**Kick-off: mobile research robot with a ranging head**

A robotics research laboratory needs a vehicle on which to develop navigation. It drives itself indoors and carries a laser rangefinder and a video camera on a head that tilts and pans. The researchers will add equipment, rewire it and repair it themselves, so everything must stay within reach. We build one a year. It is a mid-priced machine, with no money for tooling.

Targets:
- Within 1.25 m by 1.25 m in plan and 1.15 m high, whatever the head does. It turns on the spot in a 2.2 m corridor.
- At most 250 kg, plus 20 kg of added equipment on top. People will lean on its upper edge with 300 N.
- 0.5 m/s on smooth, dry indoor floors, and up a 1 in 20 ramp. It holds there without power.
- Four hours at an average draw of 400 W, recharged from the laboratory's 24 V charger. One person changes the batteries, so none may exceed 30 kg.
- The head tilts 25° up and down and pans 80° each way, side to side within 8 s. It measures from 1 m to 10 m and aims within 50 mm sideways at 10 m.
- It notices obstacles up to 2 m ahead, to both sides and behind.
- Emergency stop to ISO 13850, within reach from either side and from the radio console. It halts within 0.3 m from full speed and stays stopped until deliberately restarted. A dead robot can be pushed away by hand.

We are a special-machine builder with the usual machining, welding, sheet metal, printing and painting. Outside suppliers do casting, moulding, gear cutting, surface treatment and circuit boards, and catalogue parts are easy to get.

---

**What the floor and the people ask**

With its equipment the robot weighs up to 255 kg by my estimate: batteries 100, tube and sheet 51, machined parts 39, all other parts and leads 45, equipment 20. On the ramp, with 2% rolling resistance, it needs 255 × 9.81 × (0.05 + 0.02) = 175 N. Accelerating at 0.3 m/s² adds 77 N. On 300 mm wheels that is 252 × 0.15 / 2 = 18.9 Nm at each of two driven wheels. The other loads are 300 N from a leaning person and 100 kg of batteries.

**Three wheels, two of them driven**

Car steering cannot turn on the spot. Two driven wheels with castors at both ends can, but a stiff frame on four points lifts a wheel over every hollow unless it is sprung. I choose two driven wheels at the rear and one castor under the nose, so all three always touch.

The track is 990 mm. Turning about the middle of the axle, the rim's front corner sweeps √(445² + 850²) = 960 mm, a circle of 1.92 m.

The centre of mass should lie about 580 mm behind the nose, an estimate to be checked on scales. The castor then carries 2,305 × 270 / 720 = 864 N, well within its 250 kg rating. A person leaning on the outermost front corner gives 300 × 0.47 = 141 Nm, against 2,305 × 0.25 = 576 Nm that keeps the robot down.

**An open frame in storeys**

Batteries and drives go on the lowest storey, most electronics on the middle one, and most sensors under and on the top. A closed sheet box would hide what the researchers want to reach. Bolted profile needs a bracket at each joint, and the tapered plan has corners that turn by 43° and 30°. Square tube, 35 × 35 × 3 in 6063, is mitred on a saw and TIG welded, which needs no tooling.

The longest top members span 1,030 mm. A 300 N push in the middle gives 300 × 1,030 / 4 = 77 Nm, or 20 MPa on a section modulus of 3,780 mm³. The rim's front corner is worse: the front tube overhangs the nose tube by 410 mm, and taken alone it sees 300 × 410 = 123 Nm, or 33 MPa. Beside a weld this alloy keeps roughly 65 MPa, so that is enough. Added equipment stands on two cross tubes on top, where 200 N gives 11 MPa in the longer one.

Decks are 3 mm 5052 sheet, laser cut and stitch welded. Each goes in before the storey above closes over it.

**Batteries that one person can change**

Four hours at 400 W is 1,600 Wh. Two 12 V, 80 Ah lead blocks hold 1,920 Wh and would be drained by 83%, which shortens their life. Four hold 3,840 Wh and give up 42%. Each weighs 25 kg. They slide in from the tail on a level floor. A slotted stop is then screwed on behind them, and a padded bar holds them down.

**Ten to one beside the wheel**

Each wheel has a stepper motor of 4.5 Nm holding torque. A single 10:1 stage from a 21-tooth pinion of module 1.5 would need a 315 mm gear, larger than the wheel. Two stages, 22:66 and 21:70, fit a case 130 mm wide. It goes in from the side between two posts 135 mm apart.

The drive is rated at 20 Nm at the wheel, against the 18.9 Nm needed. That asks about 2.1 Nm of the motor at about 320 rpm. Steppers lose torque with speed on 24 V, so this must be tested.

The gears are quenched and tempered 42CrMo4. The 25 mm C45 axle overhangs its outer bearing by 52.5 mm. With half the robot's weight on one wheel, the moment is 1,251 × 52.5 = 66 Nm and the stress 43 MPa. Even doubled by the notch at the bearing's shoulder, that stays below the roughly 200 MPa that C45 endures in rotating bending. An encoder on the axle reads the wheel itself, behind any gear play.

A spring-applied 4 Nm brake on each motor gives 40 Nm at the wheel. Both together give 533 N, against 125 N of slope. Latching hand levers free them for pushing. A lever left latched would leave its wheel unbraked in a stop, so each rests on a switch in series with the stop buttons, which keeps the drives dead until it is back.

**Tilt first, then pan**

If the pan carried the tilt, the tilt's supports and drive would turn with it. They reach 460 mm to the left of the pan axis and would stick out 375 mm ahead of the nose. So a cradle tilts between two fixed uprights, and a turntable pans within it.

The cradle, turntable and optics weigh about 12.5 kg by estimate. The cradle hangs below the tilt axis and the optics stand above it, so they largely balance. Even with their common centre 50 mm off the axis, the tilt needs only 6.1 Nm. A 100:1 strain wave reducer rated at 40 Nm is chosen for its lack of play. Its output runs in a preloaded bearing pair that fixes the cradle sideways. The bearing at the other end floats 0.5 mm each way, so the two do not fight. An 8 Nm power-off brake holds the tilt.

The pan uses a worm and a 90-tooth bronze wheel. At a lead angle of 3.6° it locks itself, so it needs no brake. The 0.15 mm of play is 0.19° on a 45 mm radius, or 33 mm at 10 m. The turntable and optics are about 5.5 kg of the head. With their centre of mass 50 mm off the pan axis and the head tilted 30°, the pan needs 1.3 Nm and is rated at 3 Nm.

**Two lenses and no aiming screws**

Sender and receiver sit side by side, 77 mm apart, behind 66 mm lenses of 143 mm focal length. Both diodes stand 2 mm outboard of their lens axes, so the axes cross at 38.5 × 143 / 2 = 2,750 mm. At 10 m the echo lands 2.9 mm from the centre of a 10 mm detector. At 1 m it lands 7 mm off, and only the edge of its blur, about 9 mm wide, reaches the detector; the echo is strong there, but this must be tested. Modulation at 5 MHz gives one turn of phase in 30 m, so 10 m is unambiguous. A black tube behind each lens keeps stray light from the detector. The 30 mW infrared beam is invisible, so its laser class to IEC 60825-1 must be worked out before anyone works near it.

**Obstacles**

Twenty ultrasonic stations look ahead, sideways, back and out over the rear corners. Four fan out under each front corner of the rim, 30° apart, where the tapered storeys leave them a clear view. One screw holds each station and a pin aims it.

With nothing at the rear corners, the 90° between side and rear would stay unwatched, and the robot could back into someone there. Two stations at each corner split it into steps of 30°, as in front. One hangs from a small plate beside the flank and the other under the tail tube, so that they look past the corner post on either side. With two horns each, the twenty stations take 40 channels, so the shelf carries three boards of 16.

**Cables and the stop circuit**

A slip ring is needless for a limited pan. The two optical leads, 5 and 3 mm, pass through the 10 mm bore of the pan spindle and hang slack below. The wheel motors' leads pass through grommets in the middle deck.

Two latching buttons stand 0.74 m high at the rear corners, in series with the brake levers' switches and the radio's stop relay. Any of them drops two contactors, which cut the motor drivers and close the brakes. The two are in series, because a welded contact in a single one would defeat the stop. Only the start button closes them again, and a safety relay lets it do so only when both have opened. The computers stay on.

**Assembly and service**

The frame is welded from the bottom up and the castor bolted on. The gear cases are built on the bench and bolted in from the sides. Electronics and sonars follow, then the head's beam with its uprights, and on these the finished cradle. The reducer's feet are tightened last, where the shaft has put them, and the batteries go in at the end. The cards pull out toward the nose once the cage front is off.

**Check against the brief**

- Plan: met, 1.10 m wide and about 1.10 m long with the head panned and nose down.
- Height: met, about 1.03 m at the worst head position.
- Turning: met, 1.92 m.
- Mass: not shown yet; about 235 kg by estimate is too close to the 250 kg limit, so the parts must be weighed before release.
- Added 20 kg and leaning: met, 11 MPa and at most 33 MPa, of roughly 65 MPa beside a weld.
- Speed and ramp: 0.5 m/s by gearing; motor torque to be tested. Holding on the ramp is met.
- Stopping: about 0.08 m downhill once the brakes close, plus 0.05 m if they take 0.1 s; to be tested.
- Emergency stop: reach, latching and restart are met; conformity is to be assessed, as the stop loop is a single line up to the safety relay. Its performance level must be worked out, and the boxes, drawn red all over, need a yellow ground behind the button.
- Pushing by hand: the levers free the brakes; the drag of the motors and gears is to be tested.
- Running time and charging: met, 42% of capacity, through a 24 V socket.
- Battery mass: met, 25 kg.
- Head travel: met, 30° and 90° in use, with stops 5° beyond. A 160° sweep takes 6.4 s at 25°/s.
- Ranging and aim: to be tested; the worm's play takes 33 of the 50 mm.
- Obstacles: stations look ahead, to both sides, behind and over the rear corners, in steps of 30°; the cover between them and the 2 m range are to be tested.
- Access: cards come out at the nose, batteries at the tail and drives at the sides; reaching every plug and screw with the leads in place is to be tried on the first machine.
- Cost: not costed; parts and hours must be priced to show that it is mid-priced. One a year needs no moulds or dies.

Some weak spots remain. The 100 mm castor suits smooth floors, not door sills. If the tilt runs into its stop at the reducer's 80 Nm peak, the key presses on the aluminium cheek with 8,000 / (12 × 2.5) = 267 MPa, close to yield. The motor's 1.4 Nm could push even harder, up to 140 Nm before losses, so the controller holds its current to 0.85 A of 3 A, which leaves 40 Nm and 133 MPa, and keeps 5° clear of the stops.

design.py (build123d, millimetres) builds the pieces and their assembly, and ends with product, the parts list, where each made piece names the folder of its shop programs. Its other words: bodies: what moves as one, the first standing still; joins: how the copies of a body hold; joints: a tree, each at 0 in the pose drawn; flexible: thin and springy; stops: copies that meet at the end of a range; couples: gears, screws, belts and cables; rolls: how it runs on the floor; cables: drawn only; order: each copy with the way it comes from, and how far; show: about six seconds of the product at work; along: threaded on before the wire is fixed; bends: pressed aside as the other moves; carries: the load of its use; yearly: how many are made in a year; spec: the ratings, loads, sizes and flows of such a product; drives: what moves each axis; tools: tool points with their payload; unit: two parts of one bought reducer or screw. Part 1 of 5:

FILE: design.py
"""A three-wheeled laboratory robot with a laser rangefinder on a tilting, panning head."""

import math
from collections import namedtuple

from build123d import *


UP, DOWN, FRONT, REAR, RIGHT, LEFT = (0, 0, 1), (0, 0, -1), (0, -1, 0), (0, 1, 0), (1, 0, 0), (-1, 0, 0)
SIDES = (1, -1)
STANDS = (Align.CENTER, Align.CENTER, Align.MIN)
SUNK = (Align.CENTER, Align.CENTER, Align.MAX)
PITCH = {3: 0.5, 4: 0.7, 5: 0.8, 6: 1, 8: 1.25, 16: 2}
CLEARANCE = {3: 3.4, 4: 4.5, 5: 5.5, 6: 6.6, 8: 9}
COUNTERBORE = {3: 6.5, 4: 8, 5: 10, 6: 11, 8: 15}
CAP_HEAD = {3: 5.5, 4: 7, 5: 8.5, 6: 10, 8: 13}
LEAD_IN = 0.5
BEARING_FIT, PRESS_FIT, WIDE_PRESS_FIT, SLIP_FIT, SPIGOT_FIT = 0.008, 0.04, 0.09, -0.03, -0.1  # on the shaft's diameter
TIGHT = 0.02  # off a hole or keyseat that grips a bought part
PILOT_FIT, SEAT_FIT = -0.01, 0.01  # a ground pilot, h6; a seat in which a bearing's outer ring slides, H7
PASSING_FIT = 0.03  # on a bore that is slid over a bearing's seat, F7
AXIAL_ROOM, CLAMP_GAP = 0.2, 0.3  # behind a shaft's second bearing; between a shaft's end and the cap that clamps its stack
BEARINGS = {"608": (8, 22, 7), "609": (9, 24, 7), "6002": (15, 32, 9), "6004": (20, 42, 12), "6005": (25, 47, 12), "6205": (25, 52, 15), "7004 pair": (20, 42, 24)}
Key = namedtuple("Key", "width height length shaft_depth hub_depth")
HUB_KEY, WHEEL_KEY, SMALL_KEY = Key(8, 7, 18, 4, 3.3), Key(8, 7, 36, 4, 3.3), Key(6, 6, 18, 3.5, 2.8)  # DIN 6885 A
CLINCH = {3: (4.2, 6.3, 1.5), 4: (5.4, 7.9, 2), 6: (8.7, 11, 4)}  # self-clinching nuts: hole, body, height
RIVET_NUT, RIVET_NUT_THREAD = (6.1, 10), 5.5  # M4 with a flush head: hole, length


def grid(x, y):
    """The four corners of a centred rectangle of holes."""
    return [(i * x, j * y) for i in SIDES for j in SIDES]


def ring(radius, count, start=0):
    """Holes evenly spaced on a circle."""
    turns = [math.radians(start + 360 * k / count) for k in range(count)]
    return [(radius * math.cos(t), radius * math.sin(t)) for t in turns]


def at(z, points, dx=0, dy=0):
    return [(x + dx, y + dy, z) for x, y in points]


def mirrored(half):
    """A whole outline from its right half."""
    return [*half, *[(-x, y) for x, y in reversed(half) if x]]


def heading(a, b):
    return math.degrees(math.atan2(b[1] - a[1], b[0] - a[0]))


def x_on(a, b, y):
    """Where the line through a and b has that y."""
    return a[0] + (b[0] - a[0]) * (y - a[1]) / (b[1] - a[1])


# ---------------------------------------------------------------- Chassis: the nose points to -y
TUBE, TUBE_WALL = 35, 3
HALF = TUBE / 2
BOTTOM, MIDDLE, TOP, RIM = 50, 350, 630, 665  # undersides of the four tube levels
NOSE, SHOULDER, HIP, TAIL = (35, 0), (460, 400), (550, 700), (550, 1000)  # outline of a storey
RIM_FRONT, RIM_CORNER = (445, 0), (550, 105)
EAR_X, TAIL_Y, WELL_Y = 400, 905, 660  # recessed tail and wheel wells
SILL_X, SILL_Y, BOTTOM_CROSS_X, WELL_X = 175, 135, 465, 545
SHOULDER_Y, TOP_CROSS_Y, RAIL_X, OUTRIGGER_Y = 420, 770, 323, 445
FRONT_CARRIER_END, REAR_CARRIER_END, REAR_CARRIER_CUT = (306, 282), (433, 400), 60
DIAGONAL_ANGLE, FACET_ANGLE = heading(NOSE, SHOULDER), heading(SHOULDER, HIP)
FRONT_POST = (SILL_X - HALF, SILL_Y + HALF)
LOWER_POSTS = [FRONT_POST, (384, 373), (WELL_X - HALF, WELL_Y + HALF)]
SHOULDER_POST = (410, 402)
UPPER_POSTS = [FRONT_POST, SHOULDER_POST, (HIP[0] - HALF, HIP[1] + HALF), (TAIL[0] - HALF, TAIL[1] - HALF)]
LOWER_POST_H, UPPER_POST_H = MIDDLE - BOTTOM - TUBE, TOP - MIDDLE - TUBE
DECK, DECK_INSET, WELD_ROOM = 3, 10, 5
BOTTOM_DECK_Z, MIDDLE_DECK_Z = BOTTOM + TUBE + DECK, MIDDLE + TUBE + DECK
BOTTOM_DECK_FRONT, MIDDLE_DECK_FRONT = 180, 70
DECK_CABLE_HOLES, DECK_GROMMET = [(290, 745), (-290, 745), (60, 830)], (50, 42, DECK)  # grommet: hole, bore, sheet
BRACKET_SHEET = 5  # fuse bracket and supply stand
CRUSH_SLEEVES = {6: 12, 8: 14}  # a sleeve inside the tube takes each bolt's clamp
NOSE_PLATE_Z, NOSE_PLATE_T, NOSE_PLATE_Y = 147, 8, 175
NOSE_POST_R, NOSE_POST_T, NOSE_POST_ARC = 100, 4, 41
NOSE_POST_HOLES = [(0, 262, 44), (0, 307, 22), (-18, 200, 5.5), (18, 200, 5.5), (0, 377, 3.4), (0, 403, 3.4)]  # x, z, diameter
RIM_HOLES, RIM_HOLE_D = {"front": (-192, HALF), "side": (HIP[0] - HALF, 700)}, 9
CARRIER_HOLE, POST_HOLES_Z, SPARE_HOLE_D = (295, 297), (447, 493, 539), 5.5
CABLE_TIE, CABLE_TIES_X = (4, 1), (83, 180, 282, 328)  # width, thickness; round the top cross tube
TAB_X, TAB_W, TAB_T, TAB_Z = 164, 82, 3, 645
TARGET_T, TARGET_Z, TARGET_H, TARGET_HOLE_Z, TARGET_HOLE_D = 5, 593, 70, 619, 32
TAB_SCREWS = [(-28, 655), (28, 655)]  # x from the tab's middle, z
TERMINAL_Z, TERMINAL_PITCH = 578, 80

# Castor: 105 x 80 hole pattern
CASTOR_Y, CASTOR_TRAIL, CASTOR_D, CASTOR_W, CASTOR_CROWN = 90, 40, 100, 40, 8  # a crowned tread swivels easily under load
CASTOR_PLATE, CASTOR_BOLTS = (100, 135, 5), grid(40, 52.5)
SKIRT_T, SKIRT_X, SKIRT_FRONT, SKIRT_DROP, SKIRT_CHEEK = 3, 56, -76, 45, (-67, -15, 20)  # cheek: from y, to y, drop at its rear
CASTOR_TOP = NOSE_PLATE_Z - SKIRT_T

# Batteries: they slide in from the tail on a level floor, and their poles face the tail
BATTERY, BATTERY_GAP, BATTERY_FRONT = (110, 395, 215), 8, 447
BATTERY_X = [k * (BATTERY[0] + BATTERY_GAP) for k in (-1.5, -0.5, 0.5, 1.5)]
BATTERY_BACK, BATTERY_Z = BATTERY_FRONT + BATTERY[1], BOTTOM_DECK_Z + DECK
POLE_X, POLE_Z, POLE_RECESS, POLE_SUNK = 27, 190, (36, 22, 32), 6
TRAY_X, TRAY_LIP, RUNWAY_X, RUNWAY_END = 385, 52, 285, TAIL_Y + TUBE - 2 * WELD_ROOM
BATTERY_CLEAT, BATTERY_STOP, BATTERY_STOP_SLOT = (280, 40), (460, 45, 40), (26, 14)  # slot: from the stop's face, length
BATTERY_STOP_SCREWS = [(i * (BATTERY[0] + BATTERY_GAP), BATTERY_BACK + BATTERY_STOP_SLOT[0]) for i in SIDES]
BATTERY_SILL_X, CLAMP_Y, CLAMP_BAR, TIE_ROD_L = 260, 600, (550, 30, 25), 310
CLAMP_PAD, PAD_SQUEEZE = (460, 30, 10), 3
CLAMP_Z = BATTERY_Z + BATTERY[2] + CLAMP_PAD[2] - PAD_SQUEEZE
FUSE_X, FUSE_Y, FUSE_Z, FUSE_PITCH = 432, 455, 205, 120
FUSE_BRACKET, FUSE_FOOT_SCREWS = (60, 45, 190), [(-20, 32), (2, 32)]

# ---------------------------------------------------------------- Sonar: a station looks along its -y; a screw holds it and a pin aims it
HORN_Z, BLOCK, BRACKET_T, BRACKET_GAP, LEAD_HOLE = (-40, -85), (40, 28, 105), 2, 3, 12
HORN_SHANK, HORN_SHANK_L, HORN_KNURL, CAPSULE = 22, 16, (2, 12), (16, 12)
BOOT_D, BOOT_Z = 19, (HORN_SHANK_L - BLOCK[1] - BRACKET_GAP, CAPSULE[1] + 0.5)
ACCESS_HOLE, SONAR_LEAD, INSERT = 8.5, 3, (5, 8)
AIM_PIN, AIM_PIN_AHEAD, AIM_PIN_PROUD, AIM_HOLE = (3, 12), 9, 2.5, 3.2
HORN_OUTSIDE = [(0, 10.6), (0.6, (HORN_SHANK + WIDE_PRESS_FIT) / 2), (HORN_SHANK_L, (HORN_SHANK + WIDE_PRESS_FIT) / 2), (HORN_SHANK_L, 12.5), (20, 12.5), (36, 19), (38, 19)]  # z, radius
HORN_INSIDE = [(0, BOOT_D / 2 + 0.3), (0.6, BOOT_D / 2), (BOOT_Z[1], BOOT_D / 2), (BOOT_Z[1], 5), (16, 5), (38, 17.8)]
SONAR_PLATE = [(290, 0), RIM_FRONT, RIM_CORNER, (550, 140), (445, 140), (290, 85)]
CORNER_SONARS = [(317, 52, -30), (379, 42, 0), (443, 57, 30), (481, 96, 60)]  # x, y, degrees outward
NOSE_SONAR, NOSE_GUSSET = (0, 42, 0), [(30, 8), (92, 66), (92, 75)]
SIDE_SONAR = (493, OUTRIGGER_Y + HALF, 90)
HIP_SONAR, EAR_SONAR, TAIL_SONAR = (490, TOP_CROSS_Y + HALF, 90), (EAR_X + HALF, 940, 180), (0, TAIL_Y + HALF, 180)
FLANK_SONAR, QUARTER_SONAR = (480, 850, 120), (330, TAIL_Y + HALF, 150)  # they look past the corner post on either side
REAR_SONAR_PLATE_Y = (820, 880)

# ---------------------------------------------------------------- Wheel drive: z runs outward along the axle, y is up
AXLE_Y, WHEEL_D, WHEEL_W, WHEEL_Z, RIM_D = 850, 300, 50, 35, 240
MODULE, BACKLASH = 1.5, 0.1
MOTOR_TEETH, LAY_WHEEL_TEETH, LAY_TEETH, AXLE_TEETH = 22, 66, 21, 70
LAY_Y = MODULE * (LAY_TEETH + AXLE_TEETH) / 2
MOTOR_Y = LAY_Y + MODULE * (MOTOR_TEETH + LAY_WHEEL_TEETH) / 2
CASE_W, CASE_Y, CASE_H, CASE_ROOM, MOTOR_FACE = 130, (-63, 185), 75, 50, -62
CASE_ROOMS = [(0, 57), (LAY_Y, 54), (MOTOR_Y, 39)]  # y, radius
CASE_SCREWS = [(i * x, y) for x, y in ((53, -50), (55, 36), (53, 173)) for i in SIDES]
CASE_DOWELS, DOWEL = [(55, 120), (-55, 120)], (6, 20)
DRIVE_PLATE_W, DRIVE_PLATE_T, AXLE_HOLE = 200, 20, 40
DRIVE_POST_Y, DRIVE_BOLT_Y = 85, (-30, 160)
NEMA34, NEMA34_PILOT, NEMA34_HOLES = 86, 73, grid(34.8, 34.8)  # NEMA 34 face
WHEEL_MOTOR_L, WHEEL_MOTOR_FLANGE, MOTOR_SHAFT, MOTOR_KEY = 80, 9, 14, Key(5, 5, 20, 3, 2.3)
BRAKE_D, BRAKE_L, BRAKE_SCREWS, BRAKE_THREAD = 87, 36, ring(36, 3, 90), 12  # spring-applied brake, size 06
BRAKE_HUB, BRAKE_SCREW_Z, BRAKE_LEVER = (26, 47), 43, (16, 115, 3)  # hub: diameter, end; lever: width, length, thickness
ENCODER_D, ENCODER_L, ENCODER_FLANGE, ENCODER_BORE, ENCODER_SCREWS = 50, 40, (62, 4), 10, ring(28, 3, 90)
# Turned pieces are lists of (z, diameter from there on).
AXLE = [(-118, ENCODER_BORE), (-65, 25 + BEARING_FIT), (-50, 30), (-29, 36), (-25, 30 + PRESS_FIT), (0, 25 + BEARING_FIT), (15, 25 + SLIP_FIT), (80, 13), (84, 16), (114, 0)]
AXLE_KEYS = [(-15, 30, HUB_KEY), (57, 25, WHEEL_KEY)]  # z, diameter, key
LAYSHAFT = [(-59, 15 + BEARING_FIT), (-50, 20 + PRESS_FIT), (-27, MODULE * (LAY_TEETH + 2)), (-3, 20), (0, 15 + BEARING_FIT), (9, 0)]
LAY_KEY = (-38, 20, SMALL_KEY)
AXLE_GEAR = [(-25, MODULE * (AXLE_TEETH + 2)), (-5, 0)]
LAY_WHEEL = [(-47, MODULE * (LAY_WHEEL_TEETH + 2)), (-32, 32), (-27, 0)]
MOTOR_PINION, PINION_SCREW_Z = [(-48, MODULE * (MOTOR_TEETH + 2)), (-31, 27), (-22, 0)], -26.5
WHEEL_SLEEVE = [(15, 32), (WHEEL_Z, 0)]

# ---------------------------------------------------------------- Head
TILT_Y, TILT_Z, TILT_POSE = 85, 850, 9
TILT_RANGE, PAN_RANGE = 35, 95  # each way to the stops; the controller keeps 5 inside them
BEAM_X, BEAM_Y, BEAM_T = (-400, 265), (37, 147), 25
BEAM_REBATE, BEAM_SCREW_DEPTH = (-295, 5), 13.5  # room for the sonar screws' heads
BEAM_KEY_HOLES = [(-x, y) for x, y, _ in CORNER_SONARS[:2]]  # a key reaches those screws through the beam
BEAM_PIN, BEAM_PINS, BEAM_PIN_DEPTH = (4, 12), mirrored([(50, 132)]), 5
BEAM_TOP = RIM + BEAM_T
BEAM_BOLTS = [(x_on(NOSE, SHOULDER, y) - HALF / math.sin(math.radians(DIAGONAL_ANGLE)), y) for y in (65, 105)]
CABLE_RING_Y, CABLE_RING, CABLE_RING_BORE, BEAM_HOLE = 92, [(-14, 100 + WIDE_PRESS_FIT), (0, 0)], [(-14, 50), (-11, 92), (0, 0)], 56
UPRIGHT_T, LEFT_UPRIGHT_X, RIGHT_UPRIGHT_X, UPRIGHT_SCREW_Y = 40, -376, 241, 25
LEFT_UPRIGHT, RIGHT_UPRIGHT = (80, 116), (76, 82)  # width along y, height
UPRIGHT_COVER, UPRIGHT_COVER_SCREWS = (UPRIGHT_T, 32, 2), [(-5, -10), (10, -25)]  # x, z from the middle of the upright's top edge
BLOCK_W, BLOCK_Y, BLOCK_SCREW_X, BLOCK_HOLE = 76, (BEAM_TOP + LEFT_UPRIGHT[1] - TILT_Z, 36), 30, 30
TILT_BRAKE_D, TILT_BRAKE_L, TILT_BRAKE_FLANGE, TILT_BRAKE_SCREWS = 75, 30, (72, 4), grid(30, 30)
IDLE_FLOAT = 0.5  # each way, for the trunnion's bearing
BEARING_CAP, BEARING_CAP_BORE, BEARING_CAP_SCREWS = [(0, 62), (16, 0)], 30, ring(25.5, 3, 30)
# Along the tilt axis z is the robot's x.
LEFT_CHEEK_X, RIGHT_CHEEK_X, LEFT_CHEEK_R, RIGHT_CHEEK_R = (-228, -203), (178, 198), 22, 34
TRUNNION = [(-460, ENCODER_BORE), (-396, 20 + BEARING_FIT), (-383, 20 + SLIP_FIT), (-297, 35), (LEFT_CHEEK_X[0], 12 + SLIP_FIT), (LEFT_CHEEK_X[0] + 4, 0)]
TRUNNION_KEY, TRUNNION_SCREWS = (-341, 20, SMALL_KEY), ring(12, 3, 90)
CAM = [(-325, 72), (-312, 62), (-306, 52), (-297, 0)]
CAM_KEY, CAM_SCREW_Z = (-311, 20, SMALL_KEY), -301.5
CAM_LOBE, CAM_LOBE_R, CAM_LOBE_ARC = 42.5, 10, (8, TILT_RANGE + 5)  # the ramp trips the switch 8 degrees before the lobe's crest
SWITCH, SWITCH_AT, SWITCH_HOLES = (28, 16, 10), (-10, -57), [(-11.1, -5.15), (11.1, 5.15)]  # miniature microswitch, holes 22.2 x 10.3
SWITCH_LEVER = [(-13, 3), (-13, 10), (15, 13), (21, 21.5), (27, 16)]  # it trips within 4 and may go 1.6 further
SWITCH_SPACER = CAM[0][0] + 1 - LEFT_UPRIGHT_X - UPRIGHT_T / 2
LEVER_ANGLE = heading((0, 0), [a + b for a, b in zip(SWITCH_AT, SWITCH_LEVER[3])])
REDUCER_X, REDUCER_D, REDUCER_L, FOOT_W, FOOT_Y = 200, 100, 74, 130, (-60, -44)
FOOT_SCREWS = [(i * 57, z) for i in SIDES for z in (10, 64)]
RETAINER, RETAINER_BORE, RETAINER_SCREWS = [(26, 53.6), (30, 0)], 36, ring(23.8, 3, 90)
RETAINER_THREAD, RETAINER_GAP = 8, 0.6  # the retainer stands clear of the housing, so it clamps the pair's outer rings
REDUCER_BORES = [(0, 34), (2, 42 + SEAT_FIT), (RETAINER[0][0] - RETAINER_GAP, 54), (60, 70), (REDUCER_L, 0)]
TILT_PIN, TILT_PIN_R, TILT_PIN_PROUD, TILT_SLOT = (8, 20), 40, 8, (10, 7)  # the stop: a pin in the right cheek, a slot in the housing
TILT_SLOT_ARC = TILT_RANGE - math.degrees((TILT_SLOT[0] - TILT_PIN[0]) / 2 / TILT_PIN_R)
REDUCER_BLOCK_Z, SADDLE_L = 18, 78
HUB_CAP = [(-35, 42), (-22, 0)]
TILT_SHAFT = [(HUB_CAP[1][0] + CLAMP_GAP, 20 + SLIP_FIT), (2, 20 + BEARING_FIT), (26, 26), (27, 35), (38, 16 + PILOT_FIT), (41, 0)]
TILT_SHAFT_KEY, TILT_SPACER = (-11.2, 20, SMALL_KEY), [(-2, 26), (2, 0)]
# Strain wave component set, size 20
TILT_RATIO, FLEXSPLINE_SCREWS, SPLINE_SCREWS, SPLINE_Z, FLEXSPLINE_D, FLEXSPLINE_BOSS = 100, ring(12, 8, 22.5), ring(31, 12), (60, 68), 50, 32
FLEXSPLINE_Z, FLEXSPLINE_PILOT = TILT_SHAFT[-2][0], 16
WAVE_HUB_D, WAVE_HUB_Z, WAVE_SCREW_Z = 21, (51, 76), 72  # its hub is set flush with the end of the motor's shaft
MOTOR_PLATE_T, MOTOR_PLATE_SPIGOT, MOTOR_PLATE_HOLE, MOTOR_PLATE_SCREWS = 7, 2, 52, ring(42.5, 4)
TILT_MOTOR_L, TILT_MOTOR_FLANGE, TILT_MOTOR_SHAFT, TILT_KEY = 93, 6, 9.5, Key(3, 3, 14, 1.8, 1.4)
TILT_MOTOR_FLAT, MOTOR_TIE_X = 42, 349
# Cradle and pan stage: the origin is where the two axes cross
FLOOR_Z, FLOOR_W, FLOOR_BULGE, FLOOR_HOLE = (-86, -74), 110, [(150, 55), (135, 85), (-105, 85), (-135, 55)], 30
LEFT_FLOOR_SCREWS, RIGHT_FLOOR_SCREWS = (-13, 13), (-40, 0, 40)
FLOOR_SPARE_HOLES = [(139, 44), (-113, 35)]
FLOOR_MID = sum(FLOOR_Z) / 2
DRUM_D, DRUM_ROOM, STAGE_SCREWS = 160, 95, [(48, -40), (-48, -40), (62, 15), (-62, 15)]
PAN_SEAT, WORM_SEAT = (BEARINGS[number][1] + SEAT_FIT for number in ("6005", "609"))
FAR_WORM_SEAT = BEARINGS["608"][1] - TIGHT / 2
PAN_BASE, PAN_BASE_BORE = [(FLOOR_Z[1], DRUM_D), (-58, DRUM_ROOM + SPIGOT_FIT), (-56, 0)], [(FLOOR_Z[1], 38), (-70, PAN_SEAT), (-56, 0)]
DRUM, DRUM_BORE = [(-58, DRUM_D), (-16, 70), (-12, 0)], [(-58, DRUM_ROOM), (-27, PAN_SEAT), (-15 + AXIAL_ROOM, 38), (-12, 0)]
SPINDLE = [(-73, 31), (-70, 25 + BEARING_FIT), (-15, 25 + SLIP_FIT), (-10 - CLAMP_GAP, 0)]
SPINDLE_BORE, SPINDLE_SCREWS, PAN_SPACER = 10, ring(8.75, 3, 60), [(0, 31), (4, 0)]
WORM_TEETH, WORM_MODULE, WORM_Y, WORM_Z, WORM_L = 90, 1, 53, -42, 24
WORM_ANGLE = math.degrees(math.asin(WORM_MODULE / (2 * WORM_Y - WORM_MODULE * WORM_TEETH)))
WORM_LEAD = math.pi * WORM_MODULE / math.cos(math.radians(WORM_ANGLE))
WORM_WHEEL_D = WORM_TEETH * WORM_LEAD / math.pi
WORM_D, WORM_PLAY = 2 * WORM_Y - WORM_WHEEL_D, 0.15
WORM = [(-30, 8 + PILOT_FIT), (-23, 12), (-WORM_L / 2, WORM_D + 2 * WORM_MODULE), (WORM_L / 2, 12), (23, 9 + BEARING_FIT), (30, 8 + SLIP_FIT), (60, 0)]
VANE_D, VANE_FLAT = 82, 22  # on the wheel's hub: it faces the home switch all through one half of the pan
VANE_TURN = 180 + math.degrees(math.acos(2 * VANE_FLAT / VANE_D))
WORM_WHEEL = [(-54, 44), (WORM_Z - 5, WORM_WHEEL_D + 2 * WORM_MODULE), (WORM_Z + 5, VANE_D), (-31, 0)]
SPINDLE_KEY = (WORM_Z, 25, HUB_KEY)
HOME_SWITCH_Z, HOME_SWITCH_X = -32, (-VANE_D / 2 - 0.7, -120)
PAN_STOP_R = 66  # the tip of a screw in the table meets the heads of two on the drum
PAN_STOP_ARC = PAN_RANGE + 2 * math.degrees(math.asin((5 + CAP_HEAD[5]) / 4 / PAN_STOP_R))
PAN_STOP, PAN_LUGS = (0, -PAN_STOP_R), mirrored(ring(PAN_STOP_R, 1, PAN_STOP_ARC - 90))
MOTOR_SLEEVE, MOTOR_SLEEVE_BORE = [(30, WORM_SEAT + SLIP_FIT), (74, 42), (80, 0)], [(30, 17), (78, 22), (80, 0)]
SLEEVE_SCREW_X, COUPLING, COUPLING_X = 38, (16, 22), 50
PAN_MOTOR_D, PAN_MOTOR_L, PAN_MOTOR_FINS, PAN_MOTOR_SCREWS = 42, 60, 8, ring(16.5, 4, 45)
TABLE, TABLE_BORE = [(-15, 31), (-8, 190), (3, 0)], [(-15, 25), (-10, SPINDLE_BORE), (3, 0)]
OPTICS_POST, OPTICS_POSTS = [(TABLE[-1][0], 30), (40, 0)], [(29, -54), (-29, -54), (45, 55), (-45, 55)]
PLATFORM_Z, PLATFORM = (OPTICS_POST[1][0], 50), [(77, -70), (77, 108), (-80, 108), (-150, 38), (-150, -70)]
GLAND, GLAND_BORE, CAMERA_LEAD = (12, 1.5), 5, 3  # M12 x 1.5
RISER_X, RISER_Y, RISER_SCREW_DEPTH = (-130, 65), (-38, -13), 14
SIDE_BLOCK, SIDE_BLOCK_AT, SIDE_BLOCK_FEET, SIDE_BLOCK_SCREWS = (50, 18, 28), (-119, -57), (-6, 6), [(-15, 8), (15, 8)]
CAMERA, CAMERA_LENS_Z = (44, 70, 60), 44
# Rangefinder: z runs forward from the bulkhead's face, y is up from the lens centres
FINDER_Y, FINDER_W, FINDER_H, FINDER_L, COVER_T = -28, 153, 80, 133, 1.5
FINDER_Z = PLATFORM_Z[1] + FINDER_H / 2
LENS_X, LENS_D, LENS_FLANGE, LENS_SCREWS, APERTURE = 38.5, 66, (76, 8), grid(31, 31), 60
BULKHEAD_T, BULKHEAD_STEP, END_WALL_T, WALL_SCREW_X, BULKHEAD_SCREW_Z, COVER_SCREW_Y = 20, 12, 8, 56, -7, 24
COVER_SCREW_Z = (-(BULKHEAD_T + BULKHEAD_STEP) / 2, END_WALL_T / 2 - FINDER_L)
RING_THREAD = (70, 1)
LENS_SEAT, LENS_PILOT = (64, 4), 2  # a bored seat in the bulkhead centres each barrel and its light tube
BARREL = [(-LENS_PILOT, LENS_SEAT[0] + SLIP_FIT), (0, LENS_D + WIDE_PRESS_FIT), (8, 76), (42, 0)]
BARREL_BORE = [(-LENS_PILOT, APERTURE), (26, LENS_D + 0.1), (32, 70.6), (34, RING_THREAD[0]), (42, 0)]
LENS_RING, LENS_RING_BORE, RING_SLOT = [(34, RING_THREAD[0]), (41, 0)], 64, (2, 1)
# A black tube behind each lens keeps the laser's stray light from the detector
LIGHT_TUBE = [(-97, APERTURE - 0.2), (-LENS_SEAT[1], LENS_SEAT[0] - 0.2), (-LENS_PILOT, 0)]
LIGHT_TUBE_BORE, LIGHT_TUBE_FLOOR, LIGHT_TUBE_HOLE = 56, -95, 29
DIODE_X, HOOD, HOOD_BORE, DIODE_Z = LENS_X + 2, (24, 22), 20, 8
BOARD_T, TIMING_BOARD, TIMING_SCREWS, TIMING_LINK, BOARD_SPACER = 1.6, (130, 64), grid(60, 27), (0, -25), 8
# Camera supply: a vented case that slopes up toward the tail
SUPPLY_AT, SUPPLY_SLOPE, SUPPLY, SUPPLY_T = (-178, 355, 769), 16, (204, 145, 125), 1.5
SUPPLY_LIP, SUPPLY_LIP_SCREWS, SUPPLY_SCREWS = (80, 18), [(47, 11), (98, 11)], [(-30, 118), (30, 118)]
VENT_FIELDS, VENT_SLOT, VENT_PITCH, VENT_Y = [(-42, 18), (56, 13)], (48, 2), 6, 112  # x and slots of each field
SUPPLY_GROMMETS, GROMMET = [(-70, 85), (-70, 40)], (16, 9, SUPPLY_T)
KNOB, KNOB_AT, KNOB_SHAFT, CAMERA_UNIT = (16, 12), (127, 88), 6, (130, (45, 135), 70)
STAND_W, STAND_WEB_Y, STAND_TOP = 100, 442, 135
STAND_SCREWS = [(SUPPLY_AT[0] + i * 30, REAR_CARRIER_END[1] + HALF) for i in SIDES]

# ---------------------------------------------------------------- Electronics
CAGE_Y, CAGE_W, CAGE_L, CAGE_H, CAGE_FOOT = 152, 264, 167, 157, (25, 100)
CAGE_SHELF_T, CAGE_SHELF_Z, GROOVE = 10, (34, 140), (2, 2)
CARD, CARD_TONGUE, CARD_X = (160, 99.6), (10, 52), [30 + 15.24 * k for k in range(7)]  # Eurocard
CARD_PULL_HOLES = [(5, y) for y in (38, -38)]  # for the hooks of a card puller
CAGE_SIDE_SCREWS, CAGE_FEET, CAGE_FRONT_SCREWS, BACKPLANE_SCREWS = (-60, 60), [(149, -35), (149, 35)], (-120, 10), (14, 113)
CAGE_WINDOW, CAGE_WINDOW_R, CAGE_FRONT_Z, CAGE_FRONT_T = (24, 127, 48, 136), 8, (17, 172), 2
CAGE_VENTS = [(x, y) for x in (-105, -75, -45, -15) for y in (25, 142)]
CAGE_CLEAT, CAGE_CLEAT_X, CAGE_CLEAT_Z = (58, 28, 30), 82, 24
BACKPLANE_X, SOCKET, SOCKET_DEPTH = (6, 132), (9, 15, 60), 8
PLUG_AT, POWER_PLUG_X = (-7.62, 36), 12.5  # plugs on the backplane's rear: above and below, beside each socket
CONVERTER, CONVERTER_AT = (50, 90, 40), [(-92, 83), (-32, 83)]
WHEEL_DRIVER, WHEEL_DRIVER_AT = (95, 175, 230), (383, 672)
HEAD_DRIVER, HEAD_DRIVER_AT = (75, 110, 40), (110, 555)
SAFETY_RELAY, SAFETY_RELAY_AT = (23, 100, 115), (0, 575)
SHELF, SHELF_Y, SHELF_DROP, SHELF_SCREWS = (2 * RAIL_X, 160), 715, 40, grid(RAIL_X - HALF, 35)
SONAR_BOARD, SONAR_BOARD_AT, SONAR_BOARD_SCREWS = (160, 100), [(-40, 20), (170, 20), (-210, 20)], grid(75, 45)
SONAR_PLUGS, SONAR_LINK = [(8 * k - 60, -40) for k in range(16)], (71, -15)
RADIO_AT, RADIO_SCREWS = (405, 780), [(-16, 0), (16, 0)]
STOP_BOX, STOP_AT = (40, 60, 45), (EAR_X + HALF, 885)  # an emergency stop faces up on each ear strut
# Power panel at the tail
PANEL, PANEL_SCREW_X = (660, 150, 8), (-300, -100, 100, 300)
START_X, CHARGER_X, ISOLATOR_X, CONTACTOR_X, FUSES_X, BUS_X, PANEL_ROW = 280, 205, 130, 30, -80, -180, 100
SECOND_CONTACTOR_X = -275  # in series with the first
TERMINAL_W, FUSES_W = 28, 40
PANEL_DEVICE_D, PANEL_DEVICE_L, PANEL_DEVICE_PITCH, CONTACTOR = 30, 45, 48, (60, 60, 70)

# ---------------------------------------------------------------- Frame members, worked out from the plan
Member = namedtuple("Member", "length start end x y heading")


def member(a, b, cut_a=None, cut_b=None):
    """A tube whose right-hand edge runs from a to b; each end is cut through its point, square or at a heading."""
    way = heading(a, b)
    mitres = [0 if cut is None else (way - cut) % 180 - 90 for cut in (cut_a, cut_b)]
    lead, trail = (HALF * math.tan(math.radians(m)) for m in mitres)
    c, s = math.cos(math.radians(way)), math.sin(math.radians(way))
    return Member(math.dist(a, b) - lead + trail, *mitres, a[0] + lead * c - HALF * s, a[1] + lead * s + HALF * c, way)


def crossing(x, y, cut=None):
    """A tube across the robot, with its front edge at y."""
    return member((-x, y), (x, y), None if cut is None else 180 - cut, cut)


def facet_x(y):
    """The inner edge of a facet tube."""
    return x_on(SHOULDER, HIP, y) - TUBE / math.sin(math.radians(FACET_ANGLE))


NOSE_CUT, SHOULDER_CUT, HIP_CUT = 90 + DIAGONAL_ANGLE / 2, 90 + (DIAGONAL_ANGLE + FACET_ANGLE) / 2, 135 + FACET_ANGLE / 2
WELL_BACK, EAR_FRONT, INNER_X = WELL_Y + TUBE, TAIL[1] - TUBE, HIP[0] - TUBE
CROSS_BACK = SHOULDER[1] + TUBE
NOSE_TUBE = crossing(*NOSE, NOSE_CUT)
DIAGONAL = member(NOSE, SHOULDER, NOSE_CUT, SHOULDER_CUT)
FACET = member(SHOULDER, HIP, SHOULDER_CUT, HIP_CUT)
FLANK = member(HIP, TAIL, HIP_CUT, 45)
EAR = member(TAIL, (EAR_X, TAIL[1]), 45)
SHOULDER_TUBE = crossing(facet_x(SHOULDER_Y), SHOULDER_Y, FACET_ANGLE)
MIDDLE_WELL_TUBE = crossing(facet_x(WELL_Y), WELL_Y, FACET_ANGLE)
SIDE_TUBE = member((EAR_X + TUBE, WELL_BACK), (EAR_X + TUBE, EAR_FRONT))
TAIL_TUBE = crossing(EAR_X, TAIL_Y)
SILL = member((SILL_X, SILL_Y), (SILL_X, SHOULDER[1]))
BOTTOM_DIAGONAL = member((SILL_X, SILL_Y), SHOULDER, 90, 0)
BOTTOM_CROSS_TUBE = crossing(BOTTOM_CROSS_X, SHOULDER[1])
BOTTOM_FACET = member((BOTTOM_CROSS_X, CROSS_BACK), (x_on(SHOULDER, HIP, WELL_Y), WELL_Y), 0, 0)
BOTTOM_WELL_TUBE = crossing(WELL_X, WELL_Y)
BATTERY_SILL = member((BATTERY_SILL_X + HALF, CROSS_BACK), (BATTERY_SILL_X + HALF, WELL_Y))
TOP_CROSS_TUBE = crossing(INNER_X, TOP_CROSS_Y)
EAR_STRUT = member((EAR_X + TUBE, TOP_CROSS_Y + TUBE), (EAR_X + TUBE, EAR_FRONT))
TAIL_LINK = member((HALF, TOP_CROSS_Y + TUBE), (HALF, TAIL_Y))
SHELF_RAIL = member((RAIL_X, SHOULDER_Y + TUBE), (RAIL_X, TOP_CROSS_Y))
OUTRIGGER = member((x_on(SHOULDER, HIP, OUTRIGGER_Y), OUTRIGGER_Y), (HIP[0], OUTRIGGER_Y), FACET_ANGLE)
FRONT_CARRIER = crossing(*FRONT_CARRIER_END, DIAGONAL_ANGLE)
REAR_CARRIER = crossing(*REAR_CARRIER_END, REAR_CARRIER_CUT)
FRONT_RAIL = crossing(*RIM_FRONT, 112.5)
CORNER_RAIL = member(RIM_FRONT, RIM_CORNER, 112.5, 157.5)
SIDE_RAIL = member(RIM_CORNER, TAIL, 157.5)
REAR_RAIL = crossing(INNER_X, EAR_FRONT)
LOWER_POST, UPPER_POST = member((0, -HALF), (LOWER_POST_H, -HALF)), member((0, -HALF), (UPPER_POST_H, -HALF))

TIE_RODS = [(i * BATTERY_SILL_X, CLAMP_Y) for i in SIDES]
CAGE_SCREWS = [(i * x, CAGE_Y + CAGE_L / 2 + y) for i in SIDES for x, y in CAGE_FEET]
CLEAT_SCREW = (CAGE_CLEAT_X, CAGE_Y - CAGE_FRONT_T - CAGE_CLEAT[1] + 8)


def lugs(size, x=0, y=0):
    """The two fixing holes of a bought box, beyond its ends."""
    return [(x, y + i * (size[1] / 2 + 7)) for i in SIDES]


WHEEL_DRIVER_SCREWS = [p for i in SIDES for p in lugs(WHEEL_DRIVER, i * WHEEL_DRIVER_AT[0], WHEEL_DRIVER_AT[1])]
HEAD_DRIVER_SCREWS = [p for i in SIDES for p in lugs(HEAD_DRIVER, i * HEAD_DRIVER_AT[0], HEAD_DRIVER_AT[1])]
SAFETY_RELAY_SCREWS = lugs(SAFETY_RELAY, *SAFETY_RELAY_AT)
MIDDLE_DECK_NUTS = [*CAGE_SCREWS, CLEAT_SCREW, *WHEEL_DRIVER_SCREWS, *HEAD_DRIVER_SCREWS, *SAFETY_RELAY_SCREWS]


# ---------------------------------------------------------------- Features
def mouths(points, normal):
    return Locations(*[Plane(p, z_dir=normal) for p in points])


def drill(points, normal, d, depth):
    with mouths(points, normal):
        Cylinder(d / 2, depth, align=SUNK, mode=Mode.SUBTRACT)


def tap(points, normal, d, depth):
    """Blind tapped holes; the core hole goes two pitches further."""
    drill(points, normal, d, depth)
    drill(points, normal, d - PITCH[d], depth + 2 * PITCH[d])


def pin_hole(points, normal, d, depth):
    """Blind, reamed holes that grip a dowel."""
    drill(points, normal, d - TIGHT, depth)
    drill(points, normal, d - 0.2, depth + 2)


def counterbore(points, normal, d, through, depth=None):
    drill(points, normal, CLEARANCE[d], through)
    drill(points, normal, COUNTERBORE[d], depth or d + 0.5)


def countersink(points, normal, d, through):
    """For ISO 10642 heads."""
    drill(points, normal, CLEARANCE[d], through)
    with mouths(points, normal):
        Cone(d / 2, 1.12 * d, 0.62 * d, align=SUNK, mode=Mode.SUBTRACT)


def seat(points, normal, d, depth):
    """A bore with a lead-in."""
    drill(points, normal, d, depth)
    with mouths(points, normal):
        Cone(d / 2, d / 2 + LEAD_IN, LEAD_IN, align=SUNK, mode=Mode.SUBTRACT)


def bearing_seat(point, normal, number, room=0):
    _, outside, width = BEARINGS[number]
    seat([point], normal, outside + SEAT_FIT, width + room)


def rivet_nut_holes(points, normal):
    seat(points, normal, RIVET_NUT[0], TUBE_WALL)


def bolt_holes(points, normal, d, wide):
    """Through a tube; the near wall is opened for a screw's head or a crush sleeve."""
    drill(points, normal, CLEARANCE[d], TUBE)
    drill(points, normal, wide, TUBE_WALL)


def block(x, y, z, mode=Mode.ADD):
    """A box between two values on each axis."""
    with Locations((min(x), min(y), min(z))):
        Box(abs(x[1] - x[0]), abs(y[1] - y[0]), abs(z[1] - z[0]), align=Align.MIN, mode=mode)


def rod(d, z0, z1, x=0, y=0, mode=Mode.ADD):
    with Locations((x, y, min(z0, z1))):
        Cylinder(d / 2, abs(z1 - z0), align=STANDS, mode=mode)


def across(width):
    return (-width / 2, width / 2)


def contour(steps, inside=False, chamfer=LEAD_IN):
    """The (z, radius) line of a stepped shaft or bore; corners that stand out are chamfered."""
    line, out = [], -1 if inside else 1
    radii = [None, *[d / 2 for _, d in steps[:-1]], None]
    for k, ((z0, d), (z1, _)) in enumerate(zip(steps, steps[1:])):
        r = d / 2
        proud = [other is None or out * (r - other) > 1.5 * chamfer for other in (radii[k], radii[k + 2])]
        line += [(z0, r - out * chamfer), (z0 + chamfer, r)] if proud[0] else [(z0, r)]
        line += [(z1 - chamfer, r), (z1, r - out * chamfer)] if proud[1] else [(z1, r)]
    return line


def lines(outside, bore=None):
    """Outer and inner line of a turned piece; the bore is a diameter or a list of steps."""
    if bore is None:
        return contour(outside), [(outside[0][0], 0), (outside[-1][0], 0)]
    return contour(outside), contour(bore if isinstance(bore, list) else [(outside[0][0], bore), outside[-1]], True)


def half_section(outer, inner):
    with BuildSketch(Plane.XZ) as sketch:
        Polygon(*[(r, z) for z, r in outer + inner[::-1]], align=None)
    return sketch.sketch


def turn(outside, bore=None):
    revolve(half_section(*lines(outside, bore)), Axis.Z)


def key_slot(z, d, key):
    """A closed keyseat in a shaft, on its +x side."""
    with BuildSketch(Plane.YZ.offset(d / 2 - key.shaft_depth)) as sketch:
        with Locations((0, z)):
            SlotOverall(key.length, key.width - TIGHT, rotation=90)
    extrude(sketch.sketch, key.height, mode=Mode.SUBTRACT)


def keyway(d, key, z0, z1):
    """A keyway through a hub, on its +x side."""
    block((0, d / 2 + key.hub_depth), across(key.width), (z0, z1), Mode.SUBTRACT)


def teeth(count, module, backlash, helix=0):
    """The section of an involute gear, 20 degrees, with a tooth on +x."""
    pitch = count * module / math.cos(math.radians(helix)) / 2
    pressure = math.atan(math.tan(math.radians(20)) / math.cos(math.radians(helix)))
    base, tip, root = pitch * math.cos(pressure), pitch + module, pitch - 1.25 * module

    def half_angle(r):
        slope = math.acos(min(base / r, 1))
        return math.pi / 2 / count - backlash / 2 / pitch + math.tan(pressure) - pressure - math.tan(slope) + slope

    def point(r, angle):
        return (r * math.cos(angle), r * math.sin(angle), 0)

    low, edges = max(base, root), []
    for k in range(count):
        mid, step = 2 * math.pi * k / count, 2 * math.pi / count
        rising, falling = ([point(r, mid + i * half_angle(r)) for r in (low, pitch, tip)] for i in (-1, 1))
        feet = [point(root, mid - half_angle(low)), point(root, mid + half_angle(low)), point(root, mid + step - half_angle(low))]
        edges += [Edge.make_three_point_arc(*rising), Edge.make_line(rising[2], falling[2]), Edge.make_three_point_arc(*falling), Edge.make_line(*feet[1:])]
        if low > root:
            edges += [Edge.make_line(feet[0], rising[0]), Edge.make_line(falling[0], feet[1])]
    return Face(Wire(edges))


def cut_teeth(count, z0, z1):
    """Spur teeth on a turned blank."""
    gaps = Face(Wire.make_circle(MODULE * (count + 4) / 2), [teeth(count, MODULE, BACKLASH).outer_wire()])
    extrude(Pos(0, 0, z0) * gaps, z1 - z0, UP, mode=Mode.SUBTRACT)


def bend_radius(t):
    return t if t < BRACKET_SHEET else 1.5 * t


def folded(plane, path, t):
    """The section of a sheet folded along a centre line."""
    spots = [Vector(p) for p in path]
    ways = [(b - a).normalized() for a, b in zip(spots, spots[1:])]
    normals = [Vector(-w.Y, w.X) for w in ways]
    mitres = [normals[0], *[(a + b) / (1 + a.dot(b)) for a, b in zip(normals, normals[1:])], normals[-1]]
    left, right = ([p + m * (i * t / 2) for p, m in zip(spots, mitres)] for i in SIDES)
    with BuildSketch(plane) as sketch:
        Polygon(*[(p.X, p.Y) for p in right + left[::-1]], align=None)
        for k, (a, b) in enumerate(zip(ways, ways[1:]), 1):
            inner, outer = (left[k], right[k]) if a.cross(b).Z > 0 else (right[k], left[k])
            for corner, radius in ((inner, bend_radius(t)), (outer, bend_radius(t) + t)):
                fillet(sketch.vertices().sort_by_distance(corner)[0], radius)
    return sketch.sketch


def saw(tube):
    """Square tube along x with its two mitres."""
    with BuildSketch(Plane.YZ.offset(-TUBE)) as section:
        Rectangle(TUBE, TUBE)
        Rectangle(TUBE - 2 * TUBE_WALL, TUBE - 2 * TUBE_WALL, mode=Mode.SUBTRACT)
    extrude(section.sketch, tube.length + 2 * TUBE)
    for x, mitre, keep in ((0, tube.start, Keep.TOP), (tube.length, tube.end, Keep.BOTTOM)):
        split(bisect_by=Plane((x, 0, 0), z_dir=(1, -math.tan(math.radians(mitre)), 0)), keep=keep)


def on_tube(tube, points, z=HALF):
    """Points of the plan, on a tube's top face."""
    back = (Pos(tube.x, tube.y) * Rot(0, 0, tube.heading)).inverse()
    return [(p.X, p.Y, z) for p in ((back * Pos(x, y)).position for x, y in points)]


def aim_pins(stations):
    """Where their pins stand in the plan."""
    return [(x + dx, y + dy) for x, y, turn in stations for dx, dy in ring(AIM_PIN_AHEAD, 1, turn - 90)]


def tube_sonar_holes(tube, *stations):
    bolt_holes(on_tube(tube, [s[:2] for s in stations]), UP, 4, ACCESS_HOLE)
    drill(on_tube(tube, aim_pins(stations), -HALF), DOWN, AIM_HOLE, TUBE_WALL)


def sheet_sonar_holes(z, *stations):
    drill(at(z, [s[:2] for s in stations]), UP, CLEARANCE[4], DECK)
    drill(at(z, aim_pins(stations)), UP, AIM_HOLE, DECK)


# ---------------------------------------------------------------- Frame
def make_nose_tube():
    with BuildPart() as part:
        saw(NOSE_TUBE)
    return part.part


def make_middle_diagonal():
    with BuildPart() as part:
        saw(DIAGONAL)
    return part.part


def make_top_diagonal():
    with BuildPart() as part:
        saw(DIAGONAL)
        bolt_holes(on_tube(DIAGONAL, BEAM_BOLTS), UP, 8, CRUSH_SLEEVES[8] + 0.5)
    return part.part


def make_facet():
    with BuildPart() as part:
        saw(FACET)
    return part.part


def make_flank():
    with BuildPart() as part:
        saw(FLANK)
    return part.part


def make_ear():
    with BuildPart() as part:
        saw(EAR)
    return part.part


def make_shoulder_tube():
    with BuildPart() as part:
        saw(SHOULDER_TUBE)
    return part.part


def make_middle_well_tube():
    with BuildPart() as part:
        saw(MIDDLE_WELL_TUBE)
    return part.part


def make_side_tube():
    with BuildPart() as part:
        saw(SIDE_TUBE)
    return part.part


def make_bottom_tail_tube():
    with BuildPart() as part:
        saw(TAIL_TUBE)
    return part.part


def make_middle_tail_tube():
    with BuildPart() as part:
        saw(TAIL_TUBE)
        rivet_nut_holes(on_tube(TAIL_TUBE, [(x, TAIL_Y + TUBE) for x in PANEL_SCREW_X], 0), REAR)
    return part.part


def make_top_tail_tube():
    with BuildPart() as part:
        saw(TAIL_TUBE)
        tube_sonar_holes(TAIL_TUBE, TAIL_SONAR, *[(i * QUARTER_SONAR[0], QUARTER_SONAR[1], i * QUARTER_SONAR[2]) for i in SIDES])
    return part.part


def make_sill():
    with BuildPart() as part:
        saw(SILL)
    return part.part


def make_bottom_diagonal():
    with BuildPart() as part:
        saw(BOTTOM_DIAGONAL)
    return part.part


def make_bottom_cross_tube():
    with BuildPart() as part:
        saw(BOTTOM_CROSS_TUBE)
    return part.part


def make_bottom_facet():
    with BuildPart() as part:
        saw(BOTTOM_FACET)
    return part.part


def make_bottom_well_tube():
    with BuildPart() as part:
        saw(BOTTOM_WELL_TUBE)
    return part.part


def make_battery_sill():
    with BuildPart() as part:
        saw(BATTERY_SILL)
        bolt_holes(on_tube(BATTERY_SILL, TIE_RODS[:1], -HALF), DOWN, 6, CRUSH_SLEEVES[6] + 0.5)
    return part.part


def make_top_cross_tube():
    with BuildPart() as part:
        saw(TOP_CROSS_TUBE)
        tube_sonar_holes(TOP_CROSS_TUBE, *[(i * HIP_SONAR[0], HIP_SONAR[1], i * HIP_SONAR[2]) for i in SIDES])
        rivet_nut_holes(on_tube(TOP_CROSS_TUBE, [(RADIO_AT[0] + x, RADIO_AT[1] + y) for x, y in RADIO_SCREWS]), UP)
    return part.part


def make_ear_strut():
    with BuildPart() as part:
        saw(EAR_STRUT)
        tube_sonar_holes(EAR_STRUT, EAR_SONAR)
        rivet_nut_holes(on_tube(EAR_STRUT, lugs(STOP_BOX, *STOP_AT)), UP)
    return part.part


def make_tail_link():
    with BuildPart() as part:
        saw(TAIL_LINK)
    return part.part


def make_shelf_rail():
    with BuildPart() as part:
        saw(SHELF_RAIL)
        rivet_nut_holes(on_tube(SHELF_RAIL, [(x, SHELF_Y + y) for x, y in SHELF_SCREWS[:2]], -HALF), DOWN)
    return part.part


def make_right_outrigger():
    with BuildPart() as part:
        saw(OUTRIGGER)
        tube_sonar_holes(OUTRIGGER, SIDE_SONAR)
    return part.part


def make_left_outrigger():
    return mirror(make_right_outrigger(), Plane.XY)


def make_front_carrier():
    with BuildPart() as part:
        saw(FRONT_CARRIER)
        drill(on_tube(FRONT_CARRIER, [CARRIER_HOLE]), UP, SPARE_HOLE_D, TUBE_WALL)
    return part.part


def make_rear_carrier():
    with BuildPart() as part:
        saw(REAR_CARRIER)
        rivet_nut_holes(on_tube(REAR_CARRIER, STAND_SCREWS), UP)
    return part.part


def make_front_rail():
    with BuildPart() as part:
        saw(FRONT_RAIL)
        drill(on_tube(FRONT_RAIL, [RIM_HOLES["front"]]), UP, RIM_HOLE_D, TUBE_WALL)
    return part.part


def make_corner_rail():
    with BuildPart() as part:
        saw(CORNER_RAIL)
    return part.part


def make_side_rail():
    with BuildPart() as part:
        saw(SIDE_RAIL)
        drill(on_tube(SIDE_RAIL, [RIM_HOLES["side"]]), UP, RIM_HOLE_D, TUBE)
    return part.part


def make_rear_rail():
    with BuildPart() as part:
        saw(REAR_RAIL)
    return part.part


def make_lower_post():
    with BuildPart() as part:
        saw(LOWER_POST)
    return part.part


def make_drive_post():
    with BuildPart() as part:
        saw(LOWER_POST)
        bolt_holes([(WHEEL_D / 2 + y - BOTTOM - TUBE, 0, -HALF) for y in DRIVE_BOLT_Y], DOWN, 8, CRUSH_SLEEVES[8] + 0.5)
    return part.part


def make_upper_post():
    with BuildPart() as part:
        saw(UPPER_POST)
    return part.part


def make_drilled_post():
    with BuildPart() as part:
        saw(UPPER_POST)
        drill([(z - MIDDLE - TUBE, HALF, 0) for z in POST_HOLES_Z], REAR, SPARE_HOLE_D, TUBE_WALL)
    return part.part


def make_terminal_post():
    with BuildPart() as part:
        saw(UPPER_POST)
        rivet_nut_holes([(TERMINAL_Z - MIDDLE - TUBE + z, 0, -HALF) for z in across(TERMINAL_PITCH)], DOWN)
    return part.part


def make_nose_post():
    """A rolled strip; its inner edges lie on y = 0."""
    inner, half = NOSE_POST_R - NOSE_POST_T, math.radians(NOSE_POST_ARC / 2)
    centre, reach = inner * math.cos(half), 2 * NOSE_POST_R
    with BuildPart() as part:
        with BuildSketch(Plane.XY.offset(NOSE_PLATE_Z)):
            with Locations((0, centre)):
                Circle(NOSE_POST_R)
                Circle(inner, mode=Mode.SUBTRACT)
            Polygon((0, centre), *[(i * reach * math.sin(half), centre - reach * math.cos(half)) for i in (-1, 1)], align=None, mode=Mode.INTERSECT)
        extrude(amount=RIM - NOSE_PLATE_Z)
        for x, z, d in NOSE_POST_HOLES:
            drill([(x, 0, z)], REAR, d, TUBE)
    return part.part

def notch(posts):
    """Room for posts and their welds, open toward the deck's edge."""
    for x, y in mirrored(posts):
        block((x - math.copysign(HALF + WELD_ROOM, x), math.copysign(HIP[0], x)), (y - HALF - WELD_ROOM, y + HALF + WELD_ROOM), (0, DECK), Mode.SUBTRACT)


def make_nose_plate():
    post = SILL_X - TUBE
    with BuildPart() as part:
        with BuildSketch():
            Polygon(*mirrored([NOSE, (SILL_X, SILL_Y - 3), (SILL_X, SILL_Y), (post, SILL_Y), (post, NOSE_PLATE_Y)]), align=None)
        extrude(amount=NOSE_PLATE_T)
        drill(at(NOSE_PLATE_T, CASTOR_BOLTS, dy=CASTOR_Y), UP, CLEARANCE[8], NOSE_PLATE_T)
    return part.part


def make_bottom_deck():
    edge = [(x_on(NOSE, SHOULDER, BOTTOM_DECK_FRONT), BOTTOM_DECK_FRONT), SHOULDER, (BOTTOM_CROSS_X, CROSS_BACK), (x_on(SHOULDER, HIP, WELL_Y), WELL_Y - WELD_ROOM), (EAR_X, WELL_Y - WELD_ROOM), (EAR_X, WELL_BACK)]
    with BuildPart() as part:
        with BuildSketch():
            Polygon(*mirrored([(x - DECK_INSET, y) for x, y in edge]), align=None)
        extrude(amount=DECK)
        block(across(2 * (RUNWAY_X + WELD_ROOM)), (WELL_BACK, RUNWAY_END + WELD_ROOM), (0, DECK))
        notch(LOWER_POSTS[1:2])
        drill(at(DECK, BATTERY_STOP_SCREWS), UP, CLINCH[6][0], DECK)
        drill(at(DECK, TIE_RODS), UP, CLEARANCE[6], DECK)
        drill(at(DECK, FUSE_FOOT_SCREWS, FUSE_X, FUSE_Y), UP, CLINCH[4][0], DECK)
    return part.part


def make_middle_deck():
    edge = [(x_on(NOSE, SHOULDER, MIDDLE_DECK_FRONT), MIDDLE_DECK_FRONT), SHOULDER, HIP, (HIP[0], TAIL_Y + TUBE)]
    with BuildPart() as part:
        with BuildSketch():
            Polygon(*mirrored([(x - DECK_INSET, y) for x, y in edge]), align=None)
        extrude(amount=DECK)
        notch(UPPER_POSTS[:3])
        drill(at(DECK, DECK_CABLE_HOLES), UP, DECK_GROMMET[0], DECK)
        drill(at(DECK, MIDDLE_DECK_NUTS), UP, CLINCH[4][0], DECK)
    return part.part


def make_wheel_guard():
    with BuildPart() as part:
        block((EAR_X, WELL_X - TUBE), (0, LOWER_POST_H), across(DECK))
    return part.part


def make_sonar_plate():
    with BuildPart() as part:
        with BuildSketch():
            Polygon(*SONAR_PLATE, align=None)
        extrude(amount=DECK / 2, both=True)
        sheet_sonar_holes(DECK / 2, *CORNER_SONARS)
    return part.part


def make_rear_sonar_plate():
    with BuildPart() as part:
        block((EAR_X + TUBE, INNER_X), REAR_SONAR_PLATE_Y, across(DECK))
        sheet_sonar_holes(DECK / 2, FLANK_SONAR)
    return part.part


def make_nose_gusset():
    with BuildPart() as part:
        with BuildSketch():
            Polygon(*mirrored(NOSE_GUSSET), align=None)
        extrude(amount=DECK)
        sheet_sonar_holes(DECK, NOSE_SONAR)
    return part.part


def make_tab():
    top = RIM + TUBE + TAB_T / 2
    with BuildPart() as part:
        extrude(folded(Plane.YZ, [(-1.5 * TAB_T, TAB_Z), (-1.5 * TAB_T, top), (TUBE - WELD_ROOM, top)], TAB_T), TAB_W / 2, both=True)
        drill([(x, -TAB_T, z) for x, z in TAB_SCREWS], REAR, 3, TAB_T)
    return part.part


def make_sight_plate():
    with BuildPart() as part:
        block(across(TAB_W), (TARGET_Z, TARGET_Z + TARGET_H), (0, TARGET_T))
        drill([(0, TARGET_HOLE_Z, TARGET_T)], UP, TARGET_HOLE_D, TARGET_T)
        drill(at(TARGET_T, TAB_SCREWS), UP, CLEARANCE[3], TARGET_T)
    return part.part


def make_castor_skirt():
    """Its top is z = 0, and the swivel is on its z axis."""
    t, (start, end, drop) = SKIRT_T, SKIRT_CHEEK
    flat = SKIRT_X - 2 * t
    with BuildPart() as part:
        extrude(folded(Plane.YZ, [(SKIRT_FRONT + t / 2, -SKIRT_DROP), (SKIRT_FRONT + t / 2, -t / 2), (CASTOR_PLATE[1] / 2, -t / 2)], t), flat, both=True)
        cheeks = mirrored([(SKIRT_X - t / 2, -SKIRT_DROP), (SKIRT_X - t / 2, -t / 2)])
        extrude(folded(Plane.XZ.offset(-start), cheeks, t), end - start, REAR)
        with BuildSketch(Plane.YZ):
            Polygon((start + 8, -SKIRT_DROP), (end, -SKIRT_DROP), (end, -drop), align=None)
        extrude(amount=SKIRT_X, both=True, mode=Mode.SUBTRACT)
        drill(at(0, CASTOR_BOLTS), UP, CLEARANCE[8], t)
    return part.part


def make_battery_tray():
    """Its floor runs on to the tail as a runway."""
    front = BATTERY_FRONT - DECK / 2
    with BuildPart() as part:
        extrude(folded(Plane.YZ, [(front, TRAY_LIP), (front, DECK / 2), (WELL_BACK - WELD_ROOM, DECK / 2)], DECK), TRAY_X, both=True)
        block(across(2 * RUNWAY_X), (WELL_BACK - WELD_ROOM, RUNWAY_END), (0, DECK))
        drill(at(DECK, TIE_RODS + BATTERY_STOP_SCREWS), UP, CLEARANCE[6], DECK)
    return part.part


def make_battery_cleat():
    """It guides the row of batteries at each end, half a gap away."""
    x, (length, height) = 2 * (BATTERY[0] + BATTERY_GAP) + DECK / 2, BATTERY_CLEAT
    with BuildPart() as part:
        extrude(folded(Plane.XZ, [(x, height), (x, DECK / 2), (RUNWAY_X, DECK / 2)], DECK), length / 2, both=True)
        drill(at(DECK, TIE_RODS[:1], dy=-CLAMP_Y), UP, CLEARANCE[6], DECK)
    return part.part


def make_battery_stop():
    """It is pushed up to the batteries on its slots, and comes off to let them out."""
    (length, foot, height), (slot_y, slot) = BATTERY_STOP, BATTERY_STOP_SLOT
    with BuildPart() as part:
        extrude(folded(Plane.YZ, [(DECK / 2, height), (DECK / 2, DECK / 2), (foot, DECK / 2)], DECK), length / 2, both=True)
        with BuildSketch():
            with Locations(*[(x, slot_y) for x, _ in BATTERY_STOP_SCREWS]):
                SlotOverall(slot, CLEARANCE[6], rotation=90)
        extrude(amount=DECK, mode=Mode.SUBTRACT)
    return part.part


def make_clamp_bar():
    with BuildPart() as part:
        Box(*CLAMP_BAR, align=STANDS)
        drill(at(CLAMP_BAR[2], TIE_RODS, dy=-CLAMP_Y), UP, CLEARANCE[6], CLAMP_BAR[2])
    return part.part


def make_fuse_bracket():
    t, (width, foot, height) = BRACKET_SHEET, FUSE_BRACKET
    with BuildPart() as part:
        extrude(folded(Plane.YZ, [(t / 2, height), (t / 2, t / 2), (foot, t / 2)], t), width / 2, both=True)
        drill(at(t, FUSE_FOOT_SCREWS), UP, CLEARANCE[4], t)
        drill([(0, 0, FUSE_Z - BOTTOM_DECK_Z + z) for z in across(FUSE_PITCH)], FRONT, 4, t)
    return part.part
